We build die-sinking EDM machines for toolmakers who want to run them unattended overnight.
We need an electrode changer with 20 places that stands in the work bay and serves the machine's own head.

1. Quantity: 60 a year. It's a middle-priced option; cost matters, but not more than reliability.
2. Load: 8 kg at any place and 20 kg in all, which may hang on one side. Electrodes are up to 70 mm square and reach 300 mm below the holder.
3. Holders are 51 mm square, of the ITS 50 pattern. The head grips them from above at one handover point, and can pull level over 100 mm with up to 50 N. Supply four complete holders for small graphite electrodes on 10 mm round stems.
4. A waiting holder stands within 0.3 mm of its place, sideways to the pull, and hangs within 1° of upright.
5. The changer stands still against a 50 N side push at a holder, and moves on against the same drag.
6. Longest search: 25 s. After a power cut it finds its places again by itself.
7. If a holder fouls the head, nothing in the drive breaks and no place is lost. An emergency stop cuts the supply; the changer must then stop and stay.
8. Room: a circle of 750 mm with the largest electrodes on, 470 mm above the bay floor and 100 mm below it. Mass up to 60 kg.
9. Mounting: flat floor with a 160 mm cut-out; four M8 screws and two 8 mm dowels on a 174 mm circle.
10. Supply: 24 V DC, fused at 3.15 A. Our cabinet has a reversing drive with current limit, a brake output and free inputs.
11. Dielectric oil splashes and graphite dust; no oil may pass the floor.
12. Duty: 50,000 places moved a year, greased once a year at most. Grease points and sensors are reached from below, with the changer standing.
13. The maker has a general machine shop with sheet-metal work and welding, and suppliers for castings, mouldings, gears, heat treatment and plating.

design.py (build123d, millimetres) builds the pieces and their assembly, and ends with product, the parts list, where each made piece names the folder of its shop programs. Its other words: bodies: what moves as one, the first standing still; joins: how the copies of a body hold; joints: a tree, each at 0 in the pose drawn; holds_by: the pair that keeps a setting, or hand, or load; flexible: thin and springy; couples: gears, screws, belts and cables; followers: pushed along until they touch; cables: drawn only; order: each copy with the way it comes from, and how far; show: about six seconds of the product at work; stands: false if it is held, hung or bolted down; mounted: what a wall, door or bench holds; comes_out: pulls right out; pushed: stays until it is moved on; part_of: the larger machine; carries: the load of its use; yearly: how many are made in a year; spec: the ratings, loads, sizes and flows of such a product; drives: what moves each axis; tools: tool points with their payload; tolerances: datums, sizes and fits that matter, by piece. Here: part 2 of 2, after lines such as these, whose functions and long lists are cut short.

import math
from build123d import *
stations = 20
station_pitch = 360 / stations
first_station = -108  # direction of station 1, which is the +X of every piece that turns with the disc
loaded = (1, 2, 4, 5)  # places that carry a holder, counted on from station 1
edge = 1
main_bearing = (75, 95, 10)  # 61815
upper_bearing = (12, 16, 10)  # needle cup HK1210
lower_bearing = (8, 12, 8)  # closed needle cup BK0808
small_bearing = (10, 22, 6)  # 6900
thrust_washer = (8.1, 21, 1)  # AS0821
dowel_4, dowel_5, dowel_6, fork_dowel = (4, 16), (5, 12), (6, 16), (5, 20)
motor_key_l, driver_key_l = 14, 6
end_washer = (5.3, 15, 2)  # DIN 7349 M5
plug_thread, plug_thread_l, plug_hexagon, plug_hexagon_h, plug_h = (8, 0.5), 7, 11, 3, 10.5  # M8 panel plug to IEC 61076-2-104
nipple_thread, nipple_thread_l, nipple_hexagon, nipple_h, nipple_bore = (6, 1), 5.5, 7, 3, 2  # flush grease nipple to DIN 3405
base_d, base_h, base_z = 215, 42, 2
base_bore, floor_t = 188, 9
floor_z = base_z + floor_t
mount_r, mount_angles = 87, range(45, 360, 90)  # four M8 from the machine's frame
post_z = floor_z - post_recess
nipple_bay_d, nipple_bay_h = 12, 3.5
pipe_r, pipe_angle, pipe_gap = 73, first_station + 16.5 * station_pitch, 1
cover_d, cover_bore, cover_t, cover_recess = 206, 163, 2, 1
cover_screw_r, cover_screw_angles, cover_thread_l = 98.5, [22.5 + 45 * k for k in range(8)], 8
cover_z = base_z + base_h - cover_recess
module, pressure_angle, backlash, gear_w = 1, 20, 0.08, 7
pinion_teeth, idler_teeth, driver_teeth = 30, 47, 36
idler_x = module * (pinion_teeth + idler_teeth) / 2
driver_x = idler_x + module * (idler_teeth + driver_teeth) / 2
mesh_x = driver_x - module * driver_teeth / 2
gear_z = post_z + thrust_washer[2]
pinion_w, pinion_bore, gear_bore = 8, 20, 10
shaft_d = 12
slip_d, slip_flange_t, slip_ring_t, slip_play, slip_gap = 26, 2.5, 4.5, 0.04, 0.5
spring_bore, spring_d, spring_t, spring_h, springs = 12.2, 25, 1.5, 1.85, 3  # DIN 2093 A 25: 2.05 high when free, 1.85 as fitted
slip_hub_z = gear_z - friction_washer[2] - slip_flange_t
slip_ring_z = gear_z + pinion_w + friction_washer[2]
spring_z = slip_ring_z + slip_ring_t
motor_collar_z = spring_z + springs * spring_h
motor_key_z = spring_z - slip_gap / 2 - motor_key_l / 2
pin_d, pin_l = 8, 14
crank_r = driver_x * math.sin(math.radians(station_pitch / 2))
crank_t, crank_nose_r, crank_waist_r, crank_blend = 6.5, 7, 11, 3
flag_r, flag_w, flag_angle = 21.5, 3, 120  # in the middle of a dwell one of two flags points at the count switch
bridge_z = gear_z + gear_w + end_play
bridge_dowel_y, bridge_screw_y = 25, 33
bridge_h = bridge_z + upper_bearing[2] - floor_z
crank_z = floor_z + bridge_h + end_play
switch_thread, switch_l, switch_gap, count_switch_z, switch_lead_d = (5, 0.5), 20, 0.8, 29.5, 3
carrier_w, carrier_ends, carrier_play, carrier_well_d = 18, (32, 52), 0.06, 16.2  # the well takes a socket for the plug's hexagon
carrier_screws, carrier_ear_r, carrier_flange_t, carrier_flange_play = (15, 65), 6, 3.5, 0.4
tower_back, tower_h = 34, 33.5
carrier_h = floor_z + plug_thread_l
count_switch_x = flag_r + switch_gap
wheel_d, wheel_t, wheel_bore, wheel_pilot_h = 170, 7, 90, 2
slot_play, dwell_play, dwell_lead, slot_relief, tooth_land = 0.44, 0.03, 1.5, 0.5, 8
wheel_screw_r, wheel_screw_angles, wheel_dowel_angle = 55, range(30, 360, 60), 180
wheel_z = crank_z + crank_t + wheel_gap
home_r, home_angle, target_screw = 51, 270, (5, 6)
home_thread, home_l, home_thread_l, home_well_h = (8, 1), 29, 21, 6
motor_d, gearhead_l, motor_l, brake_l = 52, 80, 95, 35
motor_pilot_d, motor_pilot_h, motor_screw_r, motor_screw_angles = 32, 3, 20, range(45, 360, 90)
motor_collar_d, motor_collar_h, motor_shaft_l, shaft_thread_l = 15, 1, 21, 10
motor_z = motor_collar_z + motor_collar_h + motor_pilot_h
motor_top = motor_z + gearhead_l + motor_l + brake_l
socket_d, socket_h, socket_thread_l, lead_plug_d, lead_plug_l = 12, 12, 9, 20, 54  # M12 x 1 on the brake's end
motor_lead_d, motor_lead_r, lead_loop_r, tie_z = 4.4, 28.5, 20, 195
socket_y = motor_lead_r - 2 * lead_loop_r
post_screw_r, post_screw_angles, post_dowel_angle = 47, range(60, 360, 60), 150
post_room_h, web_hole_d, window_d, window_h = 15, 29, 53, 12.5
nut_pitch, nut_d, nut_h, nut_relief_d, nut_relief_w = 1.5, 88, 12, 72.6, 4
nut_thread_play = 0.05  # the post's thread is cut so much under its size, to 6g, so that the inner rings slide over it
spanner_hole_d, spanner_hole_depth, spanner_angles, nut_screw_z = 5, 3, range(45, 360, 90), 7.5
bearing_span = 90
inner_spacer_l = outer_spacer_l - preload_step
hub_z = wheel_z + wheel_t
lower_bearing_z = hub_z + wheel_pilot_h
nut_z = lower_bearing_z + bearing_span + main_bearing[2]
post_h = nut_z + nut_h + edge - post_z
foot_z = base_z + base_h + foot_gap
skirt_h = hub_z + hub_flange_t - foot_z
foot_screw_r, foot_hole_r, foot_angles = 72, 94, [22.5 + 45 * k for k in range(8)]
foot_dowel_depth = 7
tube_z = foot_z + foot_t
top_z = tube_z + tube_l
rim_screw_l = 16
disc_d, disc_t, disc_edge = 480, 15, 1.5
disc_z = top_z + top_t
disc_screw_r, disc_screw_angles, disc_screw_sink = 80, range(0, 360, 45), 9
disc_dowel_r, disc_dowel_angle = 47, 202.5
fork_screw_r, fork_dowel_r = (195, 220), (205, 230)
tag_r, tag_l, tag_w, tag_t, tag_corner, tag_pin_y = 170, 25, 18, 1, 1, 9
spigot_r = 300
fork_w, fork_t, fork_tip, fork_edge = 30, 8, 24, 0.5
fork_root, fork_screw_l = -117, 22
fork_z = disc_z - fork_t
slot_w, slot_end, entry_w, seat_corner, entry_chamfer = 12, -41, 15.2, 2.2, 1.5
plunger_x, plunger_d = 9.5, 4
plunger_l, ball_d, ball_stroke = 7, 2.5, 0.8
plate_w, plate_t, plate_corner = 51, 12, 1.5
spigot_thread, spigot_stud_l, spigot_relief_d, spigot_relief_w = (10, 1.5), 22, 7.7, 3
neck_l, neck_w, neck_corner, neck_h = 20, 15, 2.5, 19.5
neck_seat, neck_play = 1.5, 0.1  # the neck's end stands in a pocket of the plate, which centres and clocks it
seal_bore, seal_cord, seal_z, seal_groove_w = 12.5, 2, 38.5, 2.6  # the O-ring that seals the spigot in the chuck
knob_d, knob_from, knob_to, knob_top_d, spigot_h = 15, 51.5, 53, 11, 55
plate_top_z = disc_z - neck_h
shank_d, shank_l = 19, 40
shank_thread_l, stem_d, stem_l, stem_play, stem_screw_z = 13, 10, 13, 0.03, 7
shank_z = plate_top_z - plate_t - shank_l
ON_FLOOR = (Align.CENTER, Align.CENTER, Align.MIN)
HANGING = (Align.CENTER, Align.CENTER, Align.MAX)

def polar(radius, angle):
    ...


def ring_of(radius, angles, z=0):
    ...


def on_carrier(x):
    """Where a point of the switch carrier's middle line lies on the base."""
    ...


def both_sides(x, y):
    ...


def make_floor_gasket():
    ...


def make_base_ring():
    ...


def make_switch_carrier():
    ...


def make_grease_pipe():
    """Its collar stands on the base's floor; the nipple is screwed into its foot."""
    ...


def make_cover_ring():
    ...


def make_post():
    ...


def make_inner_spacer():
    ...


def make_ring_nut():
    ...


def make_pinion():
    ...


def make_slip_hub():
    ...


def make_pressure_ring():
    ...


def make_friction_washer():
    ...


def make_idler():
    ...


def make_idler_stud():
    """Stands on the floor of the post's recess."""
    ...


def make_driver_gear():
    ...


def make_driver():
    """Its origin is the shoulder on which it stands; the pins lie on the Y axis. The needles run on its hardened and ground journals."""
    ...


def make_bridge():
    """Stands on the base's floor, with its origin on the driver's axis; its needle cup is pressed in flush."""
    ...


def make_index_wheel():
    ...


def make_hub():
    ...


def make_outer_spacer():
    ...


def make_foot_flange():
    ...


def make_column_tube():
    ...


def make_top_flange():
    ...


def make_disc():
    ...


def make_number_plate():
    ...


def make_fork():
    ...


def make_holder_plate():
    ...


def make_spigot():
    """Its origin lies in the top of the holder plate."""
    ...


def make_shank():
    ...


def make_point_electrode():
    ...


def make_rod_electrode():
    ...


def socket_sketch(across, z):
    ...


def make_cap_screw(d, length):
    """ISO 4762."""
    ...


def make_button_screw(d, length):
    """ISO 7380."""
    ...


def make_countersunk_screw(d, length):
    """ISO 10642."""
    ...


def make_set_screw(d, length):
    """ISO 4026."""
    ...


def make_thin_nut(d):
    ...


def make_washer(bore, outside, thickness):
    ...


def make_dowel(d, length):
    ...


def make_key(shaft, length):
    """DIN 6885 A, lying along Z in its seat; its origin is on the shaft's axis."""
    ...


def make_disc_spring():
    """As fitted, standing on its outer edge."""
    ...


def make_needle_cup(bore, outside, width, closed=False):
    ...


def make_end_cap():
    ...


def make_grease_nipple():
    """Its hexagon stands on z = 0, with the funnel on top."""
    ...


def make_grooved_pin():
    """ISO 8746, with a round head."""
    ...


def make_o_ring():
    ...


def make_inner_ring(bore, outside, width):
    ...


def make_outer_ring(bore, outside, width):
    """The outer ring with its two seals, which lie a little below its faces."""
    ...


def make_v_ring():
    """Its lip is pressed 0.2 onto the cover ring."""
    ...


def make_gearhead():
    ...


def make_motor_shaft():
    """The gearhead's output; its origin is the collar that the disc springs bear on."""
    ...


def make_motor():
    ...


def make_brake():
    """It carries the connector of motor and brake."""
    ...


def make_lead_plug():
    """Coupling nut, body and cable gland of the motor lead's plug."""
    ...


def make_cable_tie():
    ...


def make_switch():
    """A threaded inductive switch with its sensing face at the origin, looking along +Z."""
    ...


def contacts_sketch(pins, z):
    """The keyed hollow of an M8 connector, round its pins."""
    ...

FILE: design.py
def make_home_switch():
    """The same in M8, with its own plug at the far end."""
    with BuildPart() as switch:
        Cylinder(home_thread[0] / 2, home_l, align=HANGING)
        chamfer(switch.edges().filter_by(GeomType.CIRCLE), 0.3)
        extrude(contacts_sketch(3, -home_l), 5.5, mode=Mode.SUBTRACT)
    return switch.part


def make_plug(pins):
    """A keyed M8 panel plug: hexagon on the panel at z = 0, coupling thread above it."""
    size = plug_thread[0]
    with BuildPart() as plug:
        Cylinder(size / 2, plug_thread_l, align=HANGING)
        extrude(socket_sketch(plug_hexagon, 0), plug_hexagon_h)
        Cylinder(size / 2, plug_h, align=ON_FLOOR)
        extrude(contacts_sketch(pins, plug_h), -5.5, mode=Mode.SUBTRACT)
    return plug.part


ball_free = ball_stroke - ball_d / 2
ball_pushed = neck_w / 2 - neck_corner + math.sqrt((neck_corner + ball_d / 2) ** 2 - (plunger_x - neck_l / 2 + neck_corner) ** 2) - entry_w / 2 + ball_free


def make_plunger():
    """The threaded body of a ball plunger, with its nose at the origin."""
    with BuildPart() as body:
        Cylinder(plunger_d / 2, plunger_l, align=HANGING)
        with Locations((0, 0, ball_free)):
            Sphere(ball_d / 2, mode=Mode.SUBTRACT)
            Cylinder(ball_d / 2, ball_stroke + ball_d / 2, align=HANGING, mode=Mode.SUBTRACT)
        with Locations((0, 0, -plunger_l)):
            Box(plunger_d, 0.6, 0.8, align=ON_FLOOR, mode=Mode.SUBTRACT)
    return body.part


def make_ball():
    with BuildPart() as ball:
        Sphere(ball_d / 2 - 0.01)
    return ball.part


# ---------------------------------------------------------------- places

def station_angle(k):
    return first_station + k * station_pitch


def station(k, radius, z):
    return Rot(0, 0, station_angle(k)) * Pos(radius, 0, z)


def plunger_place(k, side):
    return station(k, spigot_r, fork_z) * Pos(plunger_x, side * entry_w / 2, fork_t / 2) * Rot(side * 90, 0, 0)


turret = Rot(0, 0, first_station)
upside_down = Rot(180, 0, 0)
with_pinion = Rot(0, 0, 180 / pinion_teeth)
on_driver = Pos(driver_x, 0, 0)
carrier_place = on_driver * Rot(0, 0, flag_angle)
home_xy, pipe_xy = polar(home_r, home_angle), polar(pipe_r, pipe_angle)
home_switch_z = wheel_z - target_screw[0] - switch_gap
inner_span = main_bearing[2] + inner_spacer_l
nut_seat_z = lower_bearing_z + inner_span + main_bearing[2]
lead_plug_z = motor_top + socket_h - socket_thread_l
every_station = range(stations)
plunger_sides = [(k, side) for k in every_station for side in (1, -1)]

if __name__ == "__main__":
    fork, plate, spigot, shank, point = make_fork(), make_holder_plate(), make_spigot(), make_shank(), make_point_electrode()
    m8x20, fork_screw, m5x16, m5x25 = make_cap_screw(8, 20), make_cap_screw(6, fork_screw_l), make_cap_screw(5, 16), make_cap_screw(5, 25)
    m4_countersunk, m5_countersunk, m6_countersunk = make_countersunk_screw(4, 8), make_countersunk_screw(5, 16), make_countersunk_screw(6, 20)
    pin_4, pin_5, pin_6, fork_pin, drive_pin = (make_dowel(*size) for size in (dowel_4, dowel_5, dowel_6, fork_dowel, (pin_d, pin_l)))
    main_inner, main_outer = make_inner_ring(*main_bearing), make_outer_ring(*main_bearing)
    m4_button, heavy_washer, bronze_washer, disc_spring = make_button_screw(4, 8), make_washer(*end_washer), make_friction_washer(), make_disc_spring()
    nipple, tag, tag_pin, o_ring = make_grease_nipple(), make_number_plate(), make_grooved_pin(), make_o_ring()
    plunger, ball, stem_screw = make_plunger(), make_ball(), make_set_screw(4, 4)
    assembly = Compound(children=[
        Pos(0, 0, base_z) * make_base_ring(),  # Base ring-1
        Pos(0, 0, 0) * make_floor_gasket(),  # Floor gasket-1
        Pos(0, 0, cover_z) * make_cover_ring(),  # Cover ring-1
        *[Pos(at) * m4_button for at in ring_of(cover_screw_r, cover_screw_angles, cover_z + cover_t)],  # Cover screw
        Pos(0, 0, post_z) * make_post(),  # Post-1
        *[Pos(at) * upside_down * m6_countersunk for at in ring_of(post_screw_r, post_screw_angles)],  # Post screw
        Pos(*polar(post_screw_r, post_dowel_angle), post_z - dowel_5[1] / 2) * pin_5,  # Short dowel-1
        Pos(0, 0, motor_z) * make_gearhead(),  # Gearhead-1
        Pos(0, 0, motor_z + gearhead_l) * make_motor(),  # Motor-1
        Pos(0, 0, motor_top - brake_l) * make_brake(),  # Brake-1
        Pos(0, socket_y, lead_plug_z) * make_lead_plug(),  # Lead plug-1
        Pos(0, motor_lead_r, floor_z) * upside_down * make_plug(4),  # Motor plug-1
        *[Pos(at) * upside_down * m5x16 for at in ring_of(motor_screw_r, motor_screw_angles, post_z + post_room_h)],  # Motor screw
        with_pinion * Pos(0, 0, motor_collar_z) * make_motor_shaft(),  # Motor shaft-1
        *[Pos(0, 0, spring_z + (k + k % 2) * spring_h) * Rot(180 * k, 0, 0) * disc_spring for k in range(springs)],  # Disc spring
        with_pinion * Pos(0, 0, motor_key_z) * make_key(shaft_d, motor_key_l),  # Pinion key-1
        with_pinion * Pos(0, 0, slip_ring_z) * make_pressure_ring(),  # Pressure ring-1
        *[Pos(0, 0, z) * bronze_washer for z in (slip_hub_z + slip_flange_t, gear_z + pinion_w)],  # Friction washer
        with_pinion * Pos(0, 0, gear_z) * make_pinion(),  # Pinion-1
        with_pinion * Pos(0, 0, slip_hub_z) * make_slip_hub(),  # Slip hub-1
        Pos(0, 0, slip_hub_z - end_washer[2]) * heavy_washer,  # End washer-1
        Pos(0, 0, slip_hub_z - end_washer[2]) * upside_down * make_button_screw(4, 12),  # Pinion screw-1
        Pos(0, 0, 0) * make_end_cap(),  # End cap-1
        Pos(idler_x, 0, post_z) * make_idler_stud(),  # Idler stud-1
        Pos(idler_x, 0, gear_z) * Rot(0, 0, 180) * make_idler(),  # Idler-1
        Pos(idler_x, 0, gear_z) * make_inner_ring(*small_bearing),  # Small bearing inner ring-1
        Pos(idler_x, 0, gear_z) * make_outer_ring(*small_bearing),  # Small bearing outer ring-1
        Pos(idler_x, 0, gear_z + small_bearing[2]) * heavy_washer,  # End washer-2
        Pos(idler_x, 0, gear_z + small_bearing[2] + end_washer[2]) * make_button_screw(5, 10),  # Idler screw-1
        on_driver * Pos(0, 0, gear_z) * make_driver(),  # Driver-1
        *[on_driver * Pos(*at, crank_z) * drive_pin for at in both_sides(0, crank_r)],  # Drive pin
        on_driver * Pos(0, 0, gear_z) * make_driver_gear(),  # Driver gear-1
        on_driver * Pos(0, 0, gear_z + gear_w / 2) * make_key(gear_bore, driver_key_l),  # Driver key-1
        on_driver * Pos(0, 0, post_z) * make_washer(*thrust_washer),  # Support washer-1
        on_driver * Pos(0, 0, post_z - lower_bearing[2]) * make_needle_cup(*lower_bearing, closed=True),  # Floor bearing-1
        on_driver * Pos(0, 0, bridge_z) * make_needle_cup(*upper_bearing),  # Bridge bearing-1
        on_driver * Pos(0, 0, floor_z) * make_bridge(),  # Bridge-1
        *[on_driver * Pos(*at, floor_z + bridge_h) * m5x25 for at in both_sides(0, bridge_screw_y)],  # Bridge screw
        *[on_driver * Pos(*at, floor_z - dowel_4[1] / 2) * pin_4 for at in both_sides(0, bridge_dowel_y)],  # Bridge dowel
        carrier_place * make_switch_carrier(),  # Switch carrier-1
        *[Pos(*on_carrier(x), 0) * upside_down * m4_countersunk for x in carrier_screws],  # Carrier screw
        carrier_place * Pos(count_switch_x, 0, count_switch_z) * Rot(0, -90, 0) * make_switch(),  # Count switch-1
        carrier_place * Pos(tower_back, 0, count_switch_z) * Rot(0, 90, 0) * Rot(0, 0, 90) * make_thin_nut(switch_thread[0]),  # Switch nut-1
        carrier_place * Pos(carrier_ends[1], 0, floor_z) * upside_down * make_plug(3),  # Switch plug-1
        Pos(*home_xy, home_switch_z) * make_home_switch(),  # Home switch-1
        Pos(*home_xy, post_z + home_well_h) * upside_down * make_thin_nut(home_thread[0]),  # Home nut-1
        Pos(*pipe_xy, floor_z) * make_grease_pipe(),  # Grease pipe-1
        *[Pos(*at, nipple_bay_h) * upside_down * nipple for at in ((mesh_x, 0), pipe_xy)],  # Grease nipple
        Pos(0, 0, tie_z) * make_cable_tie(),  # Cable tie-1
        *[Pos(0, 0, lower_bearing_z + rise) * main_inner for rise in (0, inner_span)],  # Main bearing inner ring
        *[Pos(0, 0, lower_bearing_z + rise) * main_outer for rise in (0, bearing_span)],  # Main bearing outer ring
        Pos(0, 0, lower_bearing_z + main_bearing[2]) * make_inner_spacer(),  # Inner spacer-1
        Pos(0, 0, lower_bearing_z + main_bearing[2]) * make_outer_spacer(),  # Outer spacer-1
        Pos(0, 0, nut_seat_z) * make_ring_nut(),  # Ring nut-1
        Pos((main_bearing[0] - nut_thread_play) / 2 + 6, 0, nut_seat_z + nut_screw_z) * Rot(0, 90, 0) * make_set_screw(4, 6),  # Nut set screw-1
        turret * Pos(0, 0, hub_z) * make_hub(),  # Hub-1
        turret * Pos(0, 0, wheel_z) * make_index_wheel(),  # Index wheel-1
        *[turret * Pos(at) * upside_down * m5_countersunk for at in ring_of(wheel_screw_r, wheel_screw_angles, wheel_z)],  # Wheel screw
        Pos(*home_xy, wheel_z) * upside_down * make_cap_screw(*target_screw),  # Home target screw-1
        turret * Pos(*polar(wheel_screw_r, wheel_dowel_angle), hub_z - dowel_5[1] / 2) * pin_5,  # Short dowel-2
        Pos(0, 0, cover_z + cover_t) * make_v_ring(),  # V-ring-1
        turret * Pos(0, 0, foot_z) * make_foot_flange(),  # Foot flange-1
        turret * Pos(0, 0, tube_z) * make_column_tube(),  # Column tube-1
        turret * Pos(0, 0, top_z) * make_top_flange(),  # Top flange-1
        *[turret * Pos(at) * m8x20 for at in ring_of(foot_screw_r, foot_angles, tube_z)],  # Foot screw
        turret * Pos(*polar(foot_hole_r, foot_angles[0]), tube_z) * make_cap_screw(8, rim_screw_l),  # Rim screw-1
        turret * Pos(foot_screw_r, 0, foot_z + skirt_h + foot_dowel_depth - edge - dowel_6[1]) * pin_6,  # Flange dowel-1
        turret * Pos(*polar(disc_dowel_r, disc_dowel_angle), disc_z - dowel_6[1] / 2) * pin_6,  # Flange dowel-2
        turret * Pos(0, 0, disc_z) * make_disc(),  # Disc-1
        *[turret * Pos(at) * m8x20 for at in ring_of(disc_screw_r, disc_screw_angles, disc_z + disc_t - disc_screw_sink)],  # Disc screw
        *[station(k, tag_r, disc_z + disc_t) * tag for k in every_station],  # Number plate
        *[station(k, tag_r, disc_z + disc_t + tag_t) * Pos(at) * tag_pin for k in every_station for at in both_sides(0, tag_pin_y)],  # Grooved pin
        *[station(k, spigot_r, fork_z) * fork for k in every_station],  # Fork
        *[station(k, r, disc_z + disc_t) * fork_screw for k in every_station for r in fork_screw_r],  # Fork screw
        *[station(k, r, fork_z) * fork_pin for k in every_station for r in fork_dowel_r],  # Fork dowel
        *[plunger_place(k, side) * plunger for k, side in plunger_sides],  # Plunger
        *[plunger_place(k, side) * Pos(0, 0, ball_free - ball_pushed * (k in loaded)) * ball for k, side in plunger_sides],  # Plunger ball
        station(loaded[0], spigot_r, plate_top_z - plate_t) * plate,  # Brass holder plate-1
        *[station(k, spigot_r, plate_top_z - plate_t) * plate for k in loaded[1:]],  # Holder plate
        *[station(k, spigot_r, plate_top_z) * spigot for k in loaded],  # Spigot
        *[station(k, spigot_r, plate_top_z + seal_z) * o_ring for k in loaded],  # Spigot seal
        *[station(k, spigot_r, shank_z) * shank for k in loaded],  # Shank
        *[station(k, spigot_r - (stem_d - stem_play) / 2 - 4, shank_z + stem_screw_z) * Rot(0, -90, 0) * stem_screw for k in loaded],  # Stem screw
        *[station(k, spigot_r, shank_z) * point for k in loaded[:-1]],  # Point electrode
        station(loaded[-1], spigot_r, shank_z) * make_rod_electrode(),  # Rod electrode-1
    ])


def copies(name, last, first=1):
    return [f"{name}-{n}" for n in range(first, last + 1)]


def thread(male, d, pitch, start, end):
    return {"male": male, "d": d, "pitch": pitch, "from": list(start), "to": list(end)}


def put(names, way=None, travel=30, **more):
    step = {"put": [names] if isinstance(names, str) else names}
    return step | ({"from": list(way), "travel": travel} if way else {}) | more


def outward(k, turn=0):
    return [*polar(1, station_angle(k) + turn), 0]


def put_plungers(k):
    return [put([f"Plunger-{2 * k + n}", f"Plunger ball-{2 * k + n}"], outward(k, turn), 15) for n, turn in ((1, 90), (2, -90))]


def on_frame(*stops):
    return [["frame", list(at), list(way)] for at, way in stops]


UP, DOWN, BACK = (0, 0, 1), (0, 0, -1), (0, 1, 0)
gear_motor = "planetary gear motor 52 mm, 24 V DC 40 W, 3600 rpm, 100:1, with spring-applied brake 24 V 7 W"
ball_plunger = "short ball plunger M4x7 stainless with strong spring and thread-locking patch, ball 2.5, stroke 0.8, 12 to 22 N"
switch_body = {"finish": "stainless steel", "material": "stainless steel 304"}
graphite = {"finish": "black graphite", "material": "graphite"}
panel_plug = {"finish": "nickel", "material": "brass C360", "grams": 6, "threads": [thread(True, *plug_thread, (0, 0, 0), (0, 0, -plug_thread_l))]}
motor_step = 180 * driver_teeth / pinion_teeth  # degrees of the motor's shaft for one station
holder_travel = 60
holders = list(enumerate(loaded, 1))
plates = ["Brass holder plate-1", *copies("Holder plate", 3)]
electrodes = [*copies("Point electrode", 3), "Rod electrode-1"]
seated_balls = [(n, k, side, 2 * k + (1 if side > 0 else 2)) for n, k in holders for side in (1, -1)]
lead_top = lead_plug_z + lead_plug_l
along_switch = (*polar(1, flag_angle), 0)

product = {
    "name": "EDM electrode changer, 20 places",
    "yearly": 60,
    "part_of": "die-sinking EDM machine",
    "stands": False,
    "mounted": ["Base ring-1"],
    "pieces": {
        "Base ring": {"folder": "base_ring", "material": "steel C45", "finish": "nickel"},
        "Floor gasket": {"folder": "floor_gasket", "material": "rubber FKM", "finish": "black rubber"},
        "Cover ring": {"folder": "cover_ring", "material": "stainless steel 304", "finish": "stainless steel"},
        "Switch carrier": {"folder": "switch_carrier", "material": "aluminium 6061-T6", "finish": "aluminium"},
        "Grease pipe": {"folder": "grease_pipe", "material": "free-cutting steel 11SMnPb30", "finish": "steel"},
        "Post": {"folder": "post", "material": "steel C45", "finish": "steel",
                 "threads": [thread(True, main_bearing[0], nut_pitch, (0, 0, nut_z - post_z - edge + nut_relief_w), (0, 0, post_h))]},
        "Ring nut": {"folder": "ring_nut", "material": "steel C45", "finish": "blackened steel", "threads": [thread(False, main_bearing[0], nut_pitch, (0, 0, 0), (0, 0, nut_h))]},
        "Inner spacer": {"folder": "inner_spacer", "material": "structural steel S355", "finish": "steel"},
        "Outer spacer": {"folder": "outer_spacer", "material": "structural steel S355", "finish": "steel"},
        "Hub": {"folder": "hub", "material": "structural steel S355", "finish": "steel"},
        "Index wheel": {"folder": "index_wheel", "material": "wear steel 450 HB", "finish": "steel"},
        "Driver": {"folder": "driver", "material": "case-hardening steel 16MnCr5", "finish": "steel"},
        "Bridge": {"folder": "bridge", "material": "aluminium 6061-T6", "finish": "aluminium"},
        "Pinion": {"folder": "pinion", "material": "alloy steel 42CrMo4", "finish": "steel"},
        "Slip hub": {"folder": "slip_hub", "material": "steel C45", "finish": "steel"},
        "Pressure ring": {"folder": "pressure_ring", "material": "steel C45", "finish": "steel"},
        "Friction washer": {"folder": "friction_washer", "material": "phosphor bronze", "finish": "bronze"},
        "Idler": {"folder": "idler", "material": "alloy steel 42CrMo4", "finish": "steel"},
        "Idler stud": {"folder": "idler_stud", "material": "steel C45", "finish": "steel"},
        "Driver gear": {"folder": "driver_gear", "material": "alloy steel 42CrMo4", "finish": "steel"},
        "Foot flange": {"folder": "foot_flange", "material": "structural steel S355", "finish": "black paint"},
        "Column tube": {"folder": "column_tube", "material": "structural steel S355", "finish": "black paint"},
        "Top flange": {"folder": "top_flange", "material": "structural steel S355", "finish": "black paint"},
        "Disc": {"folder": "disc", "material": "structural steel S355", "finish": "nickel"},
        "Number plate": {"folder": "number_plate", "material": "aluminium 5052-H32", "finish": "aluminium"},
        "Fork": {"folder": "fork", "material": "wear steel 450 HB", "finish": "nickel"},
        "Brass holder plate": {"folder": "brass_holder_plate", "material": "brass C360", "finish": "brass"},
        "Holder plate": {"folder": "holder_plate", "material": "aluminium 6061-T6", "finish": "aluminium"},
        "Spigot": {"folder": "spigot", "material": "stainless steel 420", "finish": "stainless steel",
                   "threads": [thread(True, *spigot_thread, (0, 0, -neck_seat - spigot_relief_w), (0, 0, -spigot_stud_l))]},
        "Shank": {"folder": "shank", "material": "stainless steel 303", "finish": "stainless steel",
                  "threads": [thread(False, *spigot_thread, (0, 0, shank_l), (0, 0, shank_l - shank_thread_l))]},
        # the electrodes are the user's tools, bought ready-cut from a graphite supplier for each job; the changer only stores them
        "Point electrode": {"bought": "EDM electrode of fine-grain graphite, pointed, with a stem of 10", **graphite, "grams": 14},
        "Rod electrode": {"bought": "EDM electrode of fine-grain graphite, rod of 4, with a stem of 10", **graphite, "grams": 15},
        "Gearhead": {"bought": gear_motor, "finish": "blackened steel", "material": "steel C45", "grams": 830,
                     "threads": [thread(False, 5, 0.8, at, (*at[:2], 10)) for at in ring_of(motor_screw_r, motor_screw_angles)]},
        "Motor": {"bought": gear_motor, "finish": "zinc steel", "material": "steel C45", "grams": 850},
        "Brake": {"bought": gear_motor, "finish": "black paint", "material": "steel C45", "grams": 300,
                  "threads": [thread(True, socket_d, 1, (0, socket_y, brake_l + socket_h), (0, socket_y, brake_l))]},
        "Lead plug": {"bought": "field-wireable cable plug M12 A-coded, 4 contacts, 4 A, for a cable of 4 to 6", "finish": "black plastic", "material": "PA6", "grams": 25,
                      "threads": [thread(False, socket_d, 1, (0, 0, 0), (0, 0, socket_thread_l))]},
        "Motor shaft": {"bought": gear_motor, "finish": "steel", "material": "steel C45", "grams": 45,
                        "threads": [thread(False, 4, 0.7, (0, 0, -motor_shaft_l), (0, 0, shaft_thread_l - motor_shaft_l))]},
        "Main bearing inner ring": {"bought": "ball bearing 61815-2RS, 75x95x10", "finish": "steel", "material": "bearing steel 100Cr6", "grams": 55},
        "Main bearing outer ring": {"bought": "ball bearing 61815-2RS, 75x95x10", "finish": "steel", "material": "bearing steel 100Cr6", "grams": 95},
        "Small bearing inner ring": {"bought": "BEARING 6900"},
        "Small bearing outer ring": {"bought": "BEARING 6900"},
        "Bridge bearing": {"bought": "drawn cup needle roller bearing HK1210, 12x16x10, C0 6.2 kN", "finish": "steel", "material": "bearing steel 100Cr6", "grams": 4.6},
        "Floor bearing": {"bought": "drawn cup needle roller bearing BK0808, closed end, 8x12x8, C0 2.6 kN", "finish": "steel", "material": "bearing steel 100Cr6", "grams": 3},
        "End cap": {"bought": "gearbox end cap VK 35x7, steel in NBR", "finish": "black rubber", "material": "rubber NBR", "grams": 8},
        "Grease nipple": {"bought": "flush grease nipple DIN 3405 A M6", "finish": "zinc steel", "material": "free-cutting steel 11SMnPb30",
                          "threads": [thread(True, *nipple_thread, (0, 0, 0), (0, 0, -nipple_thread_l))]},
        "Disc spring": {"bought": "disc spring DIN 2093 A 25x12.2x1.5, free height 2.05", "finish": "blackened steel", "material": "spring steel"},
        "Spigot seal": {"bought": "ORING 12.5x2", "material": "rubber FKM"},
        "V-ring": {"bought": "V-ring seal VL-160 FKM", "finish": "black rubber", "material": "rubber FKM", "grams": 25},
        "Drive pin": {"bought": "hardened dowel pin ISO 8734 8x14", "finish": "steel", "material": "bearing steel 100Cr6"},
        "Pinion key": {"bought": "parallel key DIN 6885 A 4x4x14", "finish": "steel", "material": "steel C45"},
        "Driver key": {"bought": "parallel key DIN 6885 A 3x3x6", "finish": "steel", "material": "steel C45"},
        "Support washer": {"bought": "hardened thrust washer AS0821, 8x21x1", "finish": "steel", "material": "bearing steel 100Cr6"},
        "End washer": {"bought": "heavy washer DIN 7349 M5", "finish": "zinc steel", "material": "steel C45"},
        "Grooved pin": {"bought": "round-head grooved pin ISO 8746 2x5", "finish": "stainless steel", "material": "stainless steel 303"},
        "Plunger": {"bought": ball_plunger, "finish": "blackened steel", "material": "stainless steel 304", "grams": 0.5,
                    "threads": [thread(True, plunger_d, 0.7, (0, 0, 0), (0, 0, -plunger_l))]},
        "Plunger ball": {"bought": ball_plunger, "finish": "stainless steel", "material": "stainless steel 420"},
        "Count switch": {"bought": "inductive proximity switch M5x0.5x20, flush, 1.5 mm, PNP 24 V 0.2 W", **switch_body, "grams": 4,
                         "threads": [thread(True, *switch_thread, (0, 0, 0), (0, 0, -switch_l))]},
        "Home switch": {"bought": "inductive proximity switch M8x1x29 with M8 plug, 3 pins, flush, 2 mm, PNP 24 V 0.2 W", **switch_body, "grams": 6,
                        "threads": [thread(True, *home_thread, (0, 0, 0), (0, 0, -home_thread_l))]},
        "Home nut": {"bought": "ISO4035 M8x1"},
        "Switch nut": {"bought": "ISO4035 M5x0.5"},
        "Motor plug": {"bought": "panel plug M8 with its lead, 4 pins, 30 V 4 A, IP67, IEC 61076-2-104", **panel_plug},
        "Switch plug": {"bought": "panel plug M8, 3 pins, 50 V 4 A, IP67, IEC 61076-2-104", **panel_plug},
        "Cable tie": {"bought": "cable tie 4.5 x 200", "finish": "black plastic", "material": "PA6", "flexible": True},
        # every screw is set with medium thread locker, which also seals the threads of the eight foot screws
        "Cover screw": {"bought": "ISO7380 M4x8"},
        "Carrier screw": {"bought": "ISO10642 M4x8"},
        "Pinion screw": {"bought": "ISO7380 M4x12"},
        "Idler screw": {"bought": "ISO7380 M5x10"},
        "Post screw": {"bought": "ISO10642 M6x20"},
        "Motor screw": {"bought": "ISO4762 M5x16"},
        "Wheel screw": {"bought": "ISO10642 M5x16"},
        "Bridge screw": {"bought": "ISO4762 M5x25"},
        "Foot screw": {"bought": "ISO4762 M8x20", "finish": "blackened steel"},
        "Rim screw": {"bought": "ISO4762 M8x16", "finish": "blackened steel"},
        "Home target screw": {"bought": "ISO4762 M5x6"},
        "Disc screw": {"bought": "ISO4762 M8x20", "finish": "zinc steel"},
        "Fork screw": {"bought": "ISO4762 M6x22", "finish": "zinc steel"},
        "Nut set screw": {"bought": "set screw M4x6 with a brass pad, which spares the post's thread", "finish": "blackened steel", "material": "steel C45",
                          "threads": [thread(True, 4, 0.7, (0, 0, 0), (0, 0, -6))]},
        "Stem screw": {"bought": "ISO4026 M4x4"},
        "Bridge dowel": {"bought": "ISO2338 4x16"},
        "Short dowel": {"bought": "ISO2338 5x12"},
        "Flange dowel": {"bought": "ISO2338 6x16"},
        "Fork dowel": {"bought": "ISO2338 5x20"},
    },
    "bodies": {
        "frame": ["Base ring-1"],
        # the pinion turns with the shaft until it slips
        "motor shaft": ["Motor shaft-1", *copies("Disc spring", springs), "Pinion key-1", "Pressure ring-1", *copies("Friction washer", 2), "Pinion-1", "Slip hub-1",
                        "End washer-1", "Pinion screw-1"],
        "idler": ["Idler-1", "Small bearing outer ring-1"],
        "driver": ["Driver-1", *copies("Drive pin", 2), "Driver gear-1", "Driver key-1"],
        "turret": ["Hub-1", *copies("Main bearing outer ring", 2), "Outer spacer-1", "Index wheel-1", *copies("Wheel screw", 6), "Short dowel-2", "V-ring-1",
                   "Foot flange-1", "Column tube-1", "Top flange-1", *copies("Foot screw", 8), "Home target screw-1", "Rim screw-1", *copies("Flange dowel", 2), "Disc-1",
                   *copies("Disc screw", 8), *copies("Number plate", stations), *copies("Grooved pin", 2 * stations),
                   *copies("Fork", stations), *copies("Fork screw", 2 * stations), *copies("Fork dowel", 2 * stations),
                   *copies("Plunger", 2 * stations), *[f"Plunger ball-{n}" for n, (k, _) in enumerate(plunger_sides, 1) if k not in loaded]],
        **{f"holder {n}": [f"Spigot-{n}", f"Spigot seal-{n}", plates[n - 1], f"Shank-{n}", f"Stem screw-{n}", electrodes[n - 1]] for n, _ in holders},
        **{f"ball {b}": [f"Plunger ball-{b}"] for *_, b in seated_balls},
    },
    "joins": [
        ["Floor gasket-1", "Base ring-1", "glue"],
        ["Cover ring-1", "Base ring-1", "glue"],  # a flange sealant that parts again; the screws carry
        ["End cap-1", "Base ring-1", "press"],
        ["Grease pipe-1", "Base ring-1", "press"],
        ["Small bearing inner ring-1", "Idler stud-1", "press"],
        ["Idler stud-1", "Base ring-1", "press"],
        ["Short dowel-1", "Base ring-1", "press"],
        *[[dowel, "Base ring-1", "press"] for dowel in copies("Bridge dowel", 2)],
        ["Small bearing outer ring-1", "Idler-1", "press"],
        ["Floor bearing-1", "Base ring-1", "press"],
        ["Bridge bearing-1", "Bridge-1", "press"],
        ["Driver gear-1", "Driver-1", "press"],
        *[[pin, "Driver-1", "press"] for pin in copies("Drive pin", 2)],
        ["Cable tie-1", "Motor-1", "tie"],
        ["Short dowel-2", "Hub-1", "press"],
        ["Flange dowel-1", "Hub-1", "press"],
        ["Flange dowel-2", "Top flange-1", "press"],
        ["V-ring-1", "Hub-1", "press"],  # it is stretched onto the hub and holds by its own tension
        ["Column tube-1", "Foot flange-1", "weld"],  # MAG fillet all round
        ["Column tube-1", "Top flange-1", "weld"],
        *[[pin, "Disc-1", "press"] for pin in copies("Grooved pin", 2 * stations)],
        *[[f"Fork dowel-{2 * k + n}", f"Fork-{k + 1}", "press"] for k in every_station for n in (1, 2)],
    ],
    "joints": [
        {"name": "index", "type": "hinge", "on": "frame", "moves": "turret", "at": [0, 0, lower_bearing_z], "axis": list(UP)},
        {"name": "motor", "type": "hinge", "on": "frame", "moves": "motor shaft", "at": [0, 0, motor_z], "axis": list(UP)},
        {"name": "idler", "type": "hinge", "on": "frame", "moves": "idler", "at": [idler_x, 0, gear_z], "axis": list(UP)},
        {"name": "driver", "type": "hinge", "on": "frame", "moves": "driver", "at": [driver_x, 0, gear_z], "axis": list(UP)},
        *[{"name": f"holder {n}", "type": "slide", "on": "turret", "moves": f"holder {n}", "at": [*polar(spigot_r, station_angle(k)), disc_z], "axis": outward(k),
           "range": [0, holder_travel], "comes_out": True, "holds_by": [f"Plunger ball-{2 * k + 1}", f"Spigot-{n}"]} for n, k in holders],
        *[{"name": f"ball {b}", "type": "slide", "on": "turret", "moves": f"ball {b}", "at": list(plunger_place(k, side).position), "axis": outward(k, 90 * side),
           "range": [-ball_pushed, ball_stroke - ball_pushed]} for _, k, side, b in seated_balls],
    ],
    "couples": [
        {"follows": "idler", "drive": "motor", "ratio": -pinion_teeth / idler_teeth, "between": ["Idler-1", "Pinion-1"]},
        {"follows": "driver", "drive": "idler", "ratio": -idler_teeth / driver_teeth, "between": ["Driver gear-1", "Idler-1"]},
    ],
    "followers": [
        {"joint": "index", "between": ["Index wheel-1", "Drive pin-1", "Drive pin-2"], "pushed": True},
        *[{"joint": f"ball {b}", "between": [f"Plunger ball-{b}", f"Spigot-{n}"], "toward": -1} for n, _, _, b in seated_balls],
    ],
    # The one drive is that of the index, which follows it through gears and Geneva pins; it is rated at the gearhead's shaft
    # 0.106 N m x 100 x 0.73 = 7.7 N m there, and 36 rpm is a station a second; with 20 kg aboard a step takes 1.2 N m.
    # The slip hub passes 3 to 3.6 N m of that: 16 N m at the disc in mid-stroke, where the crank's lever is longest.
    "drives": [{"joint": "motor", "by": ["Gearhead-1", "Motor shaft-1"], "rated": 7.7, "peak": 7.7, "speed": motor_step, "brake": True}],
    "tools": [{"on": f"Fork-{loaded[0] + 1}", "at": [*polar(spigot_r, station_angle(loaded[0])), disc_z], "payload_kg": 8}],
    # Rails, both from the machine's cabinet, which holds the controller; the frame is bonded to the machine through its pad and screws:
    #   24 V DC drive rail, fused at 3.15 A: its reversing drive feeds the motor (limited to 2.3 A) on pins 1 and 3 of the motor plug, and its brake output
    #     lifts the brake (0.3 A) on pins 2 and 4, through the motor lead of 4 x 0.34 mm2. Emergency stop and door switch cut this rail, and the brake falls in.
    #   24 V DC sensor rail, fused at 0.5 A: the count switch and the home switch (10 mA each) go to two inputs, the first by a lead of 3 x 0.14 mm2
    #     that is soldered and potted into the plug on its carrier, the second by its own plug.
    # The drive creeps at a quarter of its speed through the first and the last 30 degrees of the driver, timed from the count switch.
    # That switch is on only while a flag stands before it, within 4 degrees of the middle of a dwell, and the brake stops the creeping driver in 2 degrees.
    # The lock reaches to 6.5 degrees, so the switch confirms it; without that signal the head stays out, and after 3 seconds the drive is cut.
    "cables": [
        {"d": motor_lead_d, "finish": "orange plastic", "through": on_frame(
            ((0, socket_y, lead_top), UP), ((0, socket_y + lead_loop_r, lead_top + lead_loop_r), BACK), ((0, motor_lead_r, lead_top), DOWN),
            ((0, motor_lead_r, tie_z), DOWN), ((0, motor_lead_r, post_z + post_h), DOWN), ((0, motor_lead_r, floor_z + plug_thread_l), DOWN))},
        {"d": switch_lead_d, "finish": "black rubber", "through": on_frame(
            ((*on_carrier(count_switch_x + switch_l), count_switch_z), along_switch), ((*on_carrier(carrier_ends[1]), carrier_h), DOWN))},
    ],
    "order": [
        put("Base ring-1"),
        put("Floor gasket-1", DOWN),
        put(["Idler stud-1", "Floor bearing-1", "Grease pipe-1", "Short dowel-1", *copies("Bridge dowel", 2)], UP, 50),
        {"group": "idler", "steps": [put("Idler-1"), put(["Small bearing inner ring-1", "Small bearing outer ring-1"], DOWN)]},
        put("@idler", UP, 50),
        put("End washer-2", UP, 50),
        put("Idler screw-1", UP, 50),
        {"group": "bridge", "steps": [put("Bridge-1"), put("Bridge bearing-1", DOWN)]},
        {"group": "driver", "steps": [
            put("Driver-1"), put(copies("Drive pin", 2), UP), put("@bridge", DOWN, 50), put("Driver key-1", (1, 0, 0)), put("Driver gear-1", DOWN),
            put("Support washer-1", DOWN)]},
        put("@driver", UP, 60),
        put(copies("Bridge screw", 2), UP, 50),
        {"group": "gear motor", "steps": [
            put(["Gearhead-1", "Motor-1", "Brake-1", "Motor shaft-1"]), *[put(spring, DOWN) for spring in copies("Disc spring", springs)[::-1]],
            put("Pinion key-1", (*polar(1, 180 / pinion_teeth), 0)), put("Pressure ring-1", DOWN)]},
        {"group": "post", "steps": [
            put("Post-1"), put("Motor plug-1", DOWN), put("@gear motor", UP, 160), put(copies("Motor screw", 4), DOWN, 50), put("Lead plug-1", UP),
            put("Cable tie-1", in_place="tied")]},
        put("@post", UP, 60),
        put(copies("Post screw", 5), DOWN),

        {"group": "slip hub", "steps": [put("Slip hub-1"), put("Friction washer-1", UP), put("Pinion-1", UP), put("Friction washer-2", UP)]},
        put("@slip hub", DOWN),
        put("End washer-1", DOWN),
        put("Pinion screw-1", DOWN),
        {"group": "hub", "steps": [
            put("Hub-1"), put(["Main bearing inner ring-2", "Main bearing outer ring-2"], DOWN, 120), put(["Outer spacer-1", "Inner spacer-1"], DOWN, 110),
            put(["Main bearing inner ring-1", "Main bearing outer ring-1"], DOWN), put("Short dowel-2", DOWN), put("Index wheel-1", DOWN),
            put(copies("Wheel screw", 6), DOWN), put("Home target screw-1", DOWN), put("Flange dowel-1", UP, 120)]},
        # the hub sinks over the post and the drive pins by its own weight
        put("@hub", UP, 230),
        put("Ring nut-1", UP, 120),
        put("Nut set screw-1", (1, 0, 0)),
        # both switches go in from below; the count switch is set on its carrier by a gauge
        {"group": "carrier", "steps": [put("Switch carrier-1"), put("Count switch-1", along_switch), put("Switch nut-1", along_switch), put("Switch plug-1", DOWN)]},
        put("@carrier", DOWN, 40),
        put(copies("Carrier screw", 2), DOWN),
        put("Home switch-1", DOWN, 40),
        put("Home nut-1", DOWN),
        put(["End cap-1", *copies("Grease nipple", 2)], DOWN),
        put("Cover ring-1", UP, 300),
        put(copies("Cover screw", 8), UP),
        put("V-ring-1", UP, 220),
        {"group": "column", "steps": [put("Foot flange-1"), put("Column tube-1", UP), put("Top flange-1", UP), put("Flange dowel-2", UP)]},
        put("@column", UP, 220),
        *[put(f"Foot screw-{n}", path=[[0, 0, 40], [*polar(60, first_station + angle), 0]]) for n, angle in enumerate(foot_angles, 1)],
        put("Rim screw-1", UP),
        *[{"group": f"fork {k + 1}", "steps": [put(f"Fork-{k + 1}"), put(copies("Fork dowel", 2 * k + 2, 2 * k + 1), UP), *([] if k in loaded else put_plungers(k))]}
          for k in every_station],
        {"group": "disc", "steps": [
            put("Disc-1"), put(copies("Number plate", stations), UP), put(copies("Grooved pin", 2 * stations), UP),
            put([f"@fork {k + 1}" for k in every_station], DOWN), put(copies("Fork screw", 2 * stations), UP, 40)]},
        put("@disc", UP, 40),
        put(copies("Disc screw", 8), UP, 40),
        *[{"group": f"holder {n}", "steps": [
            put(f"Spigot-{n}"), put(f"Spigot seal-{n}", UP), put(plates[n - 1], DOWN, 40), put(f"Shank-{n}", DOWN), put(electrodes[n - 1], DOWN),
            put(f"Stem screw-{n}", outward(k, 180), 15)]}
          for n, k in holders],
        *[put(f"@holder {n}", outward(k), holder_travel) for n, k in holders],
        # where a holder hangs, the plungers are set against its neck
        *[step for k in loaded for step in put_plungers(k)],
    ],
    "show": [
        {"move": {"motor": -2 * motor_step}, "seconds": 2, "steady": True},
        {"move": {"holder 2": holder_travel}, "seconds": 1},
        {"move": {"holder 2": 0}, "seconds": 1},
        {"move": {"motor": 0}, "seconds": 2, "steady": True},
    ],
    # 8 kg at one place, and 20 kg on one side
    "carries": [{"on": [f"Fork-{loaded[0] + 1}"], "newtons": 80}, {"on": [f"Fork-{k + 1}" for k in loaded], "newtons": 200}],
    # the lock is as close as the dwell arcs, the drive pins and the two needle cups; these stand in line, in seats of N6 and R6
    "tolerances": {
        "Base ring": {"features": [{"at": [driver_x, 0, post_z - base_z - lower_bearing[2] / 2], "size": [-0.01, 0], "position": 0.015},
                                   *[{"at": [*at, floor_t / 2], "position": 0.015} for at in both_sides(driver_x, bridge_dowel_y)]]},
        "Bridge": {"features": [{"at": [0, 0, bridge_h - upper_bearing[2] / 2], "size": [-0.006, 0.005], "position": 0.015},
                                *[{"at": [*at, bridge_h / 2], "position": 0.015} for at in both_sides(0, bridge_dowel_y)]]},
        "Driver": {"features": [{"at": [*at, crank_z - gear_z + crank_t / 2], "position": 0.01} for at in both_sides(0, crank_r)]},
        "Index wheel": {"features": [{"at": [driver_x, crank_r - (pin_d + dwell_play) / 2, wheel_t / 2], "size": [-0.01, 0.01]}]},
    },
    "spec": {
        "grams": 50000,
        "size": [2 * (spigot_r + fork_tip), 2 * (spigot_r + fork_tip), plate_top_z + spigot_h],
        "volts": 24,
        "watts": 62,
        "mates": [["Base ring-1", f"PCD {2 * mount_r}"]],
        "loads": [{"joint": "index", "newton_metres": 15}],
        "flows": [{"of": "grease", "in": [*pipe_xy, nipple_bay_h], "out": [*pipe_xy, wheel_z - pipe_gap - edge], "bore": nipple_bore}],
    },
}
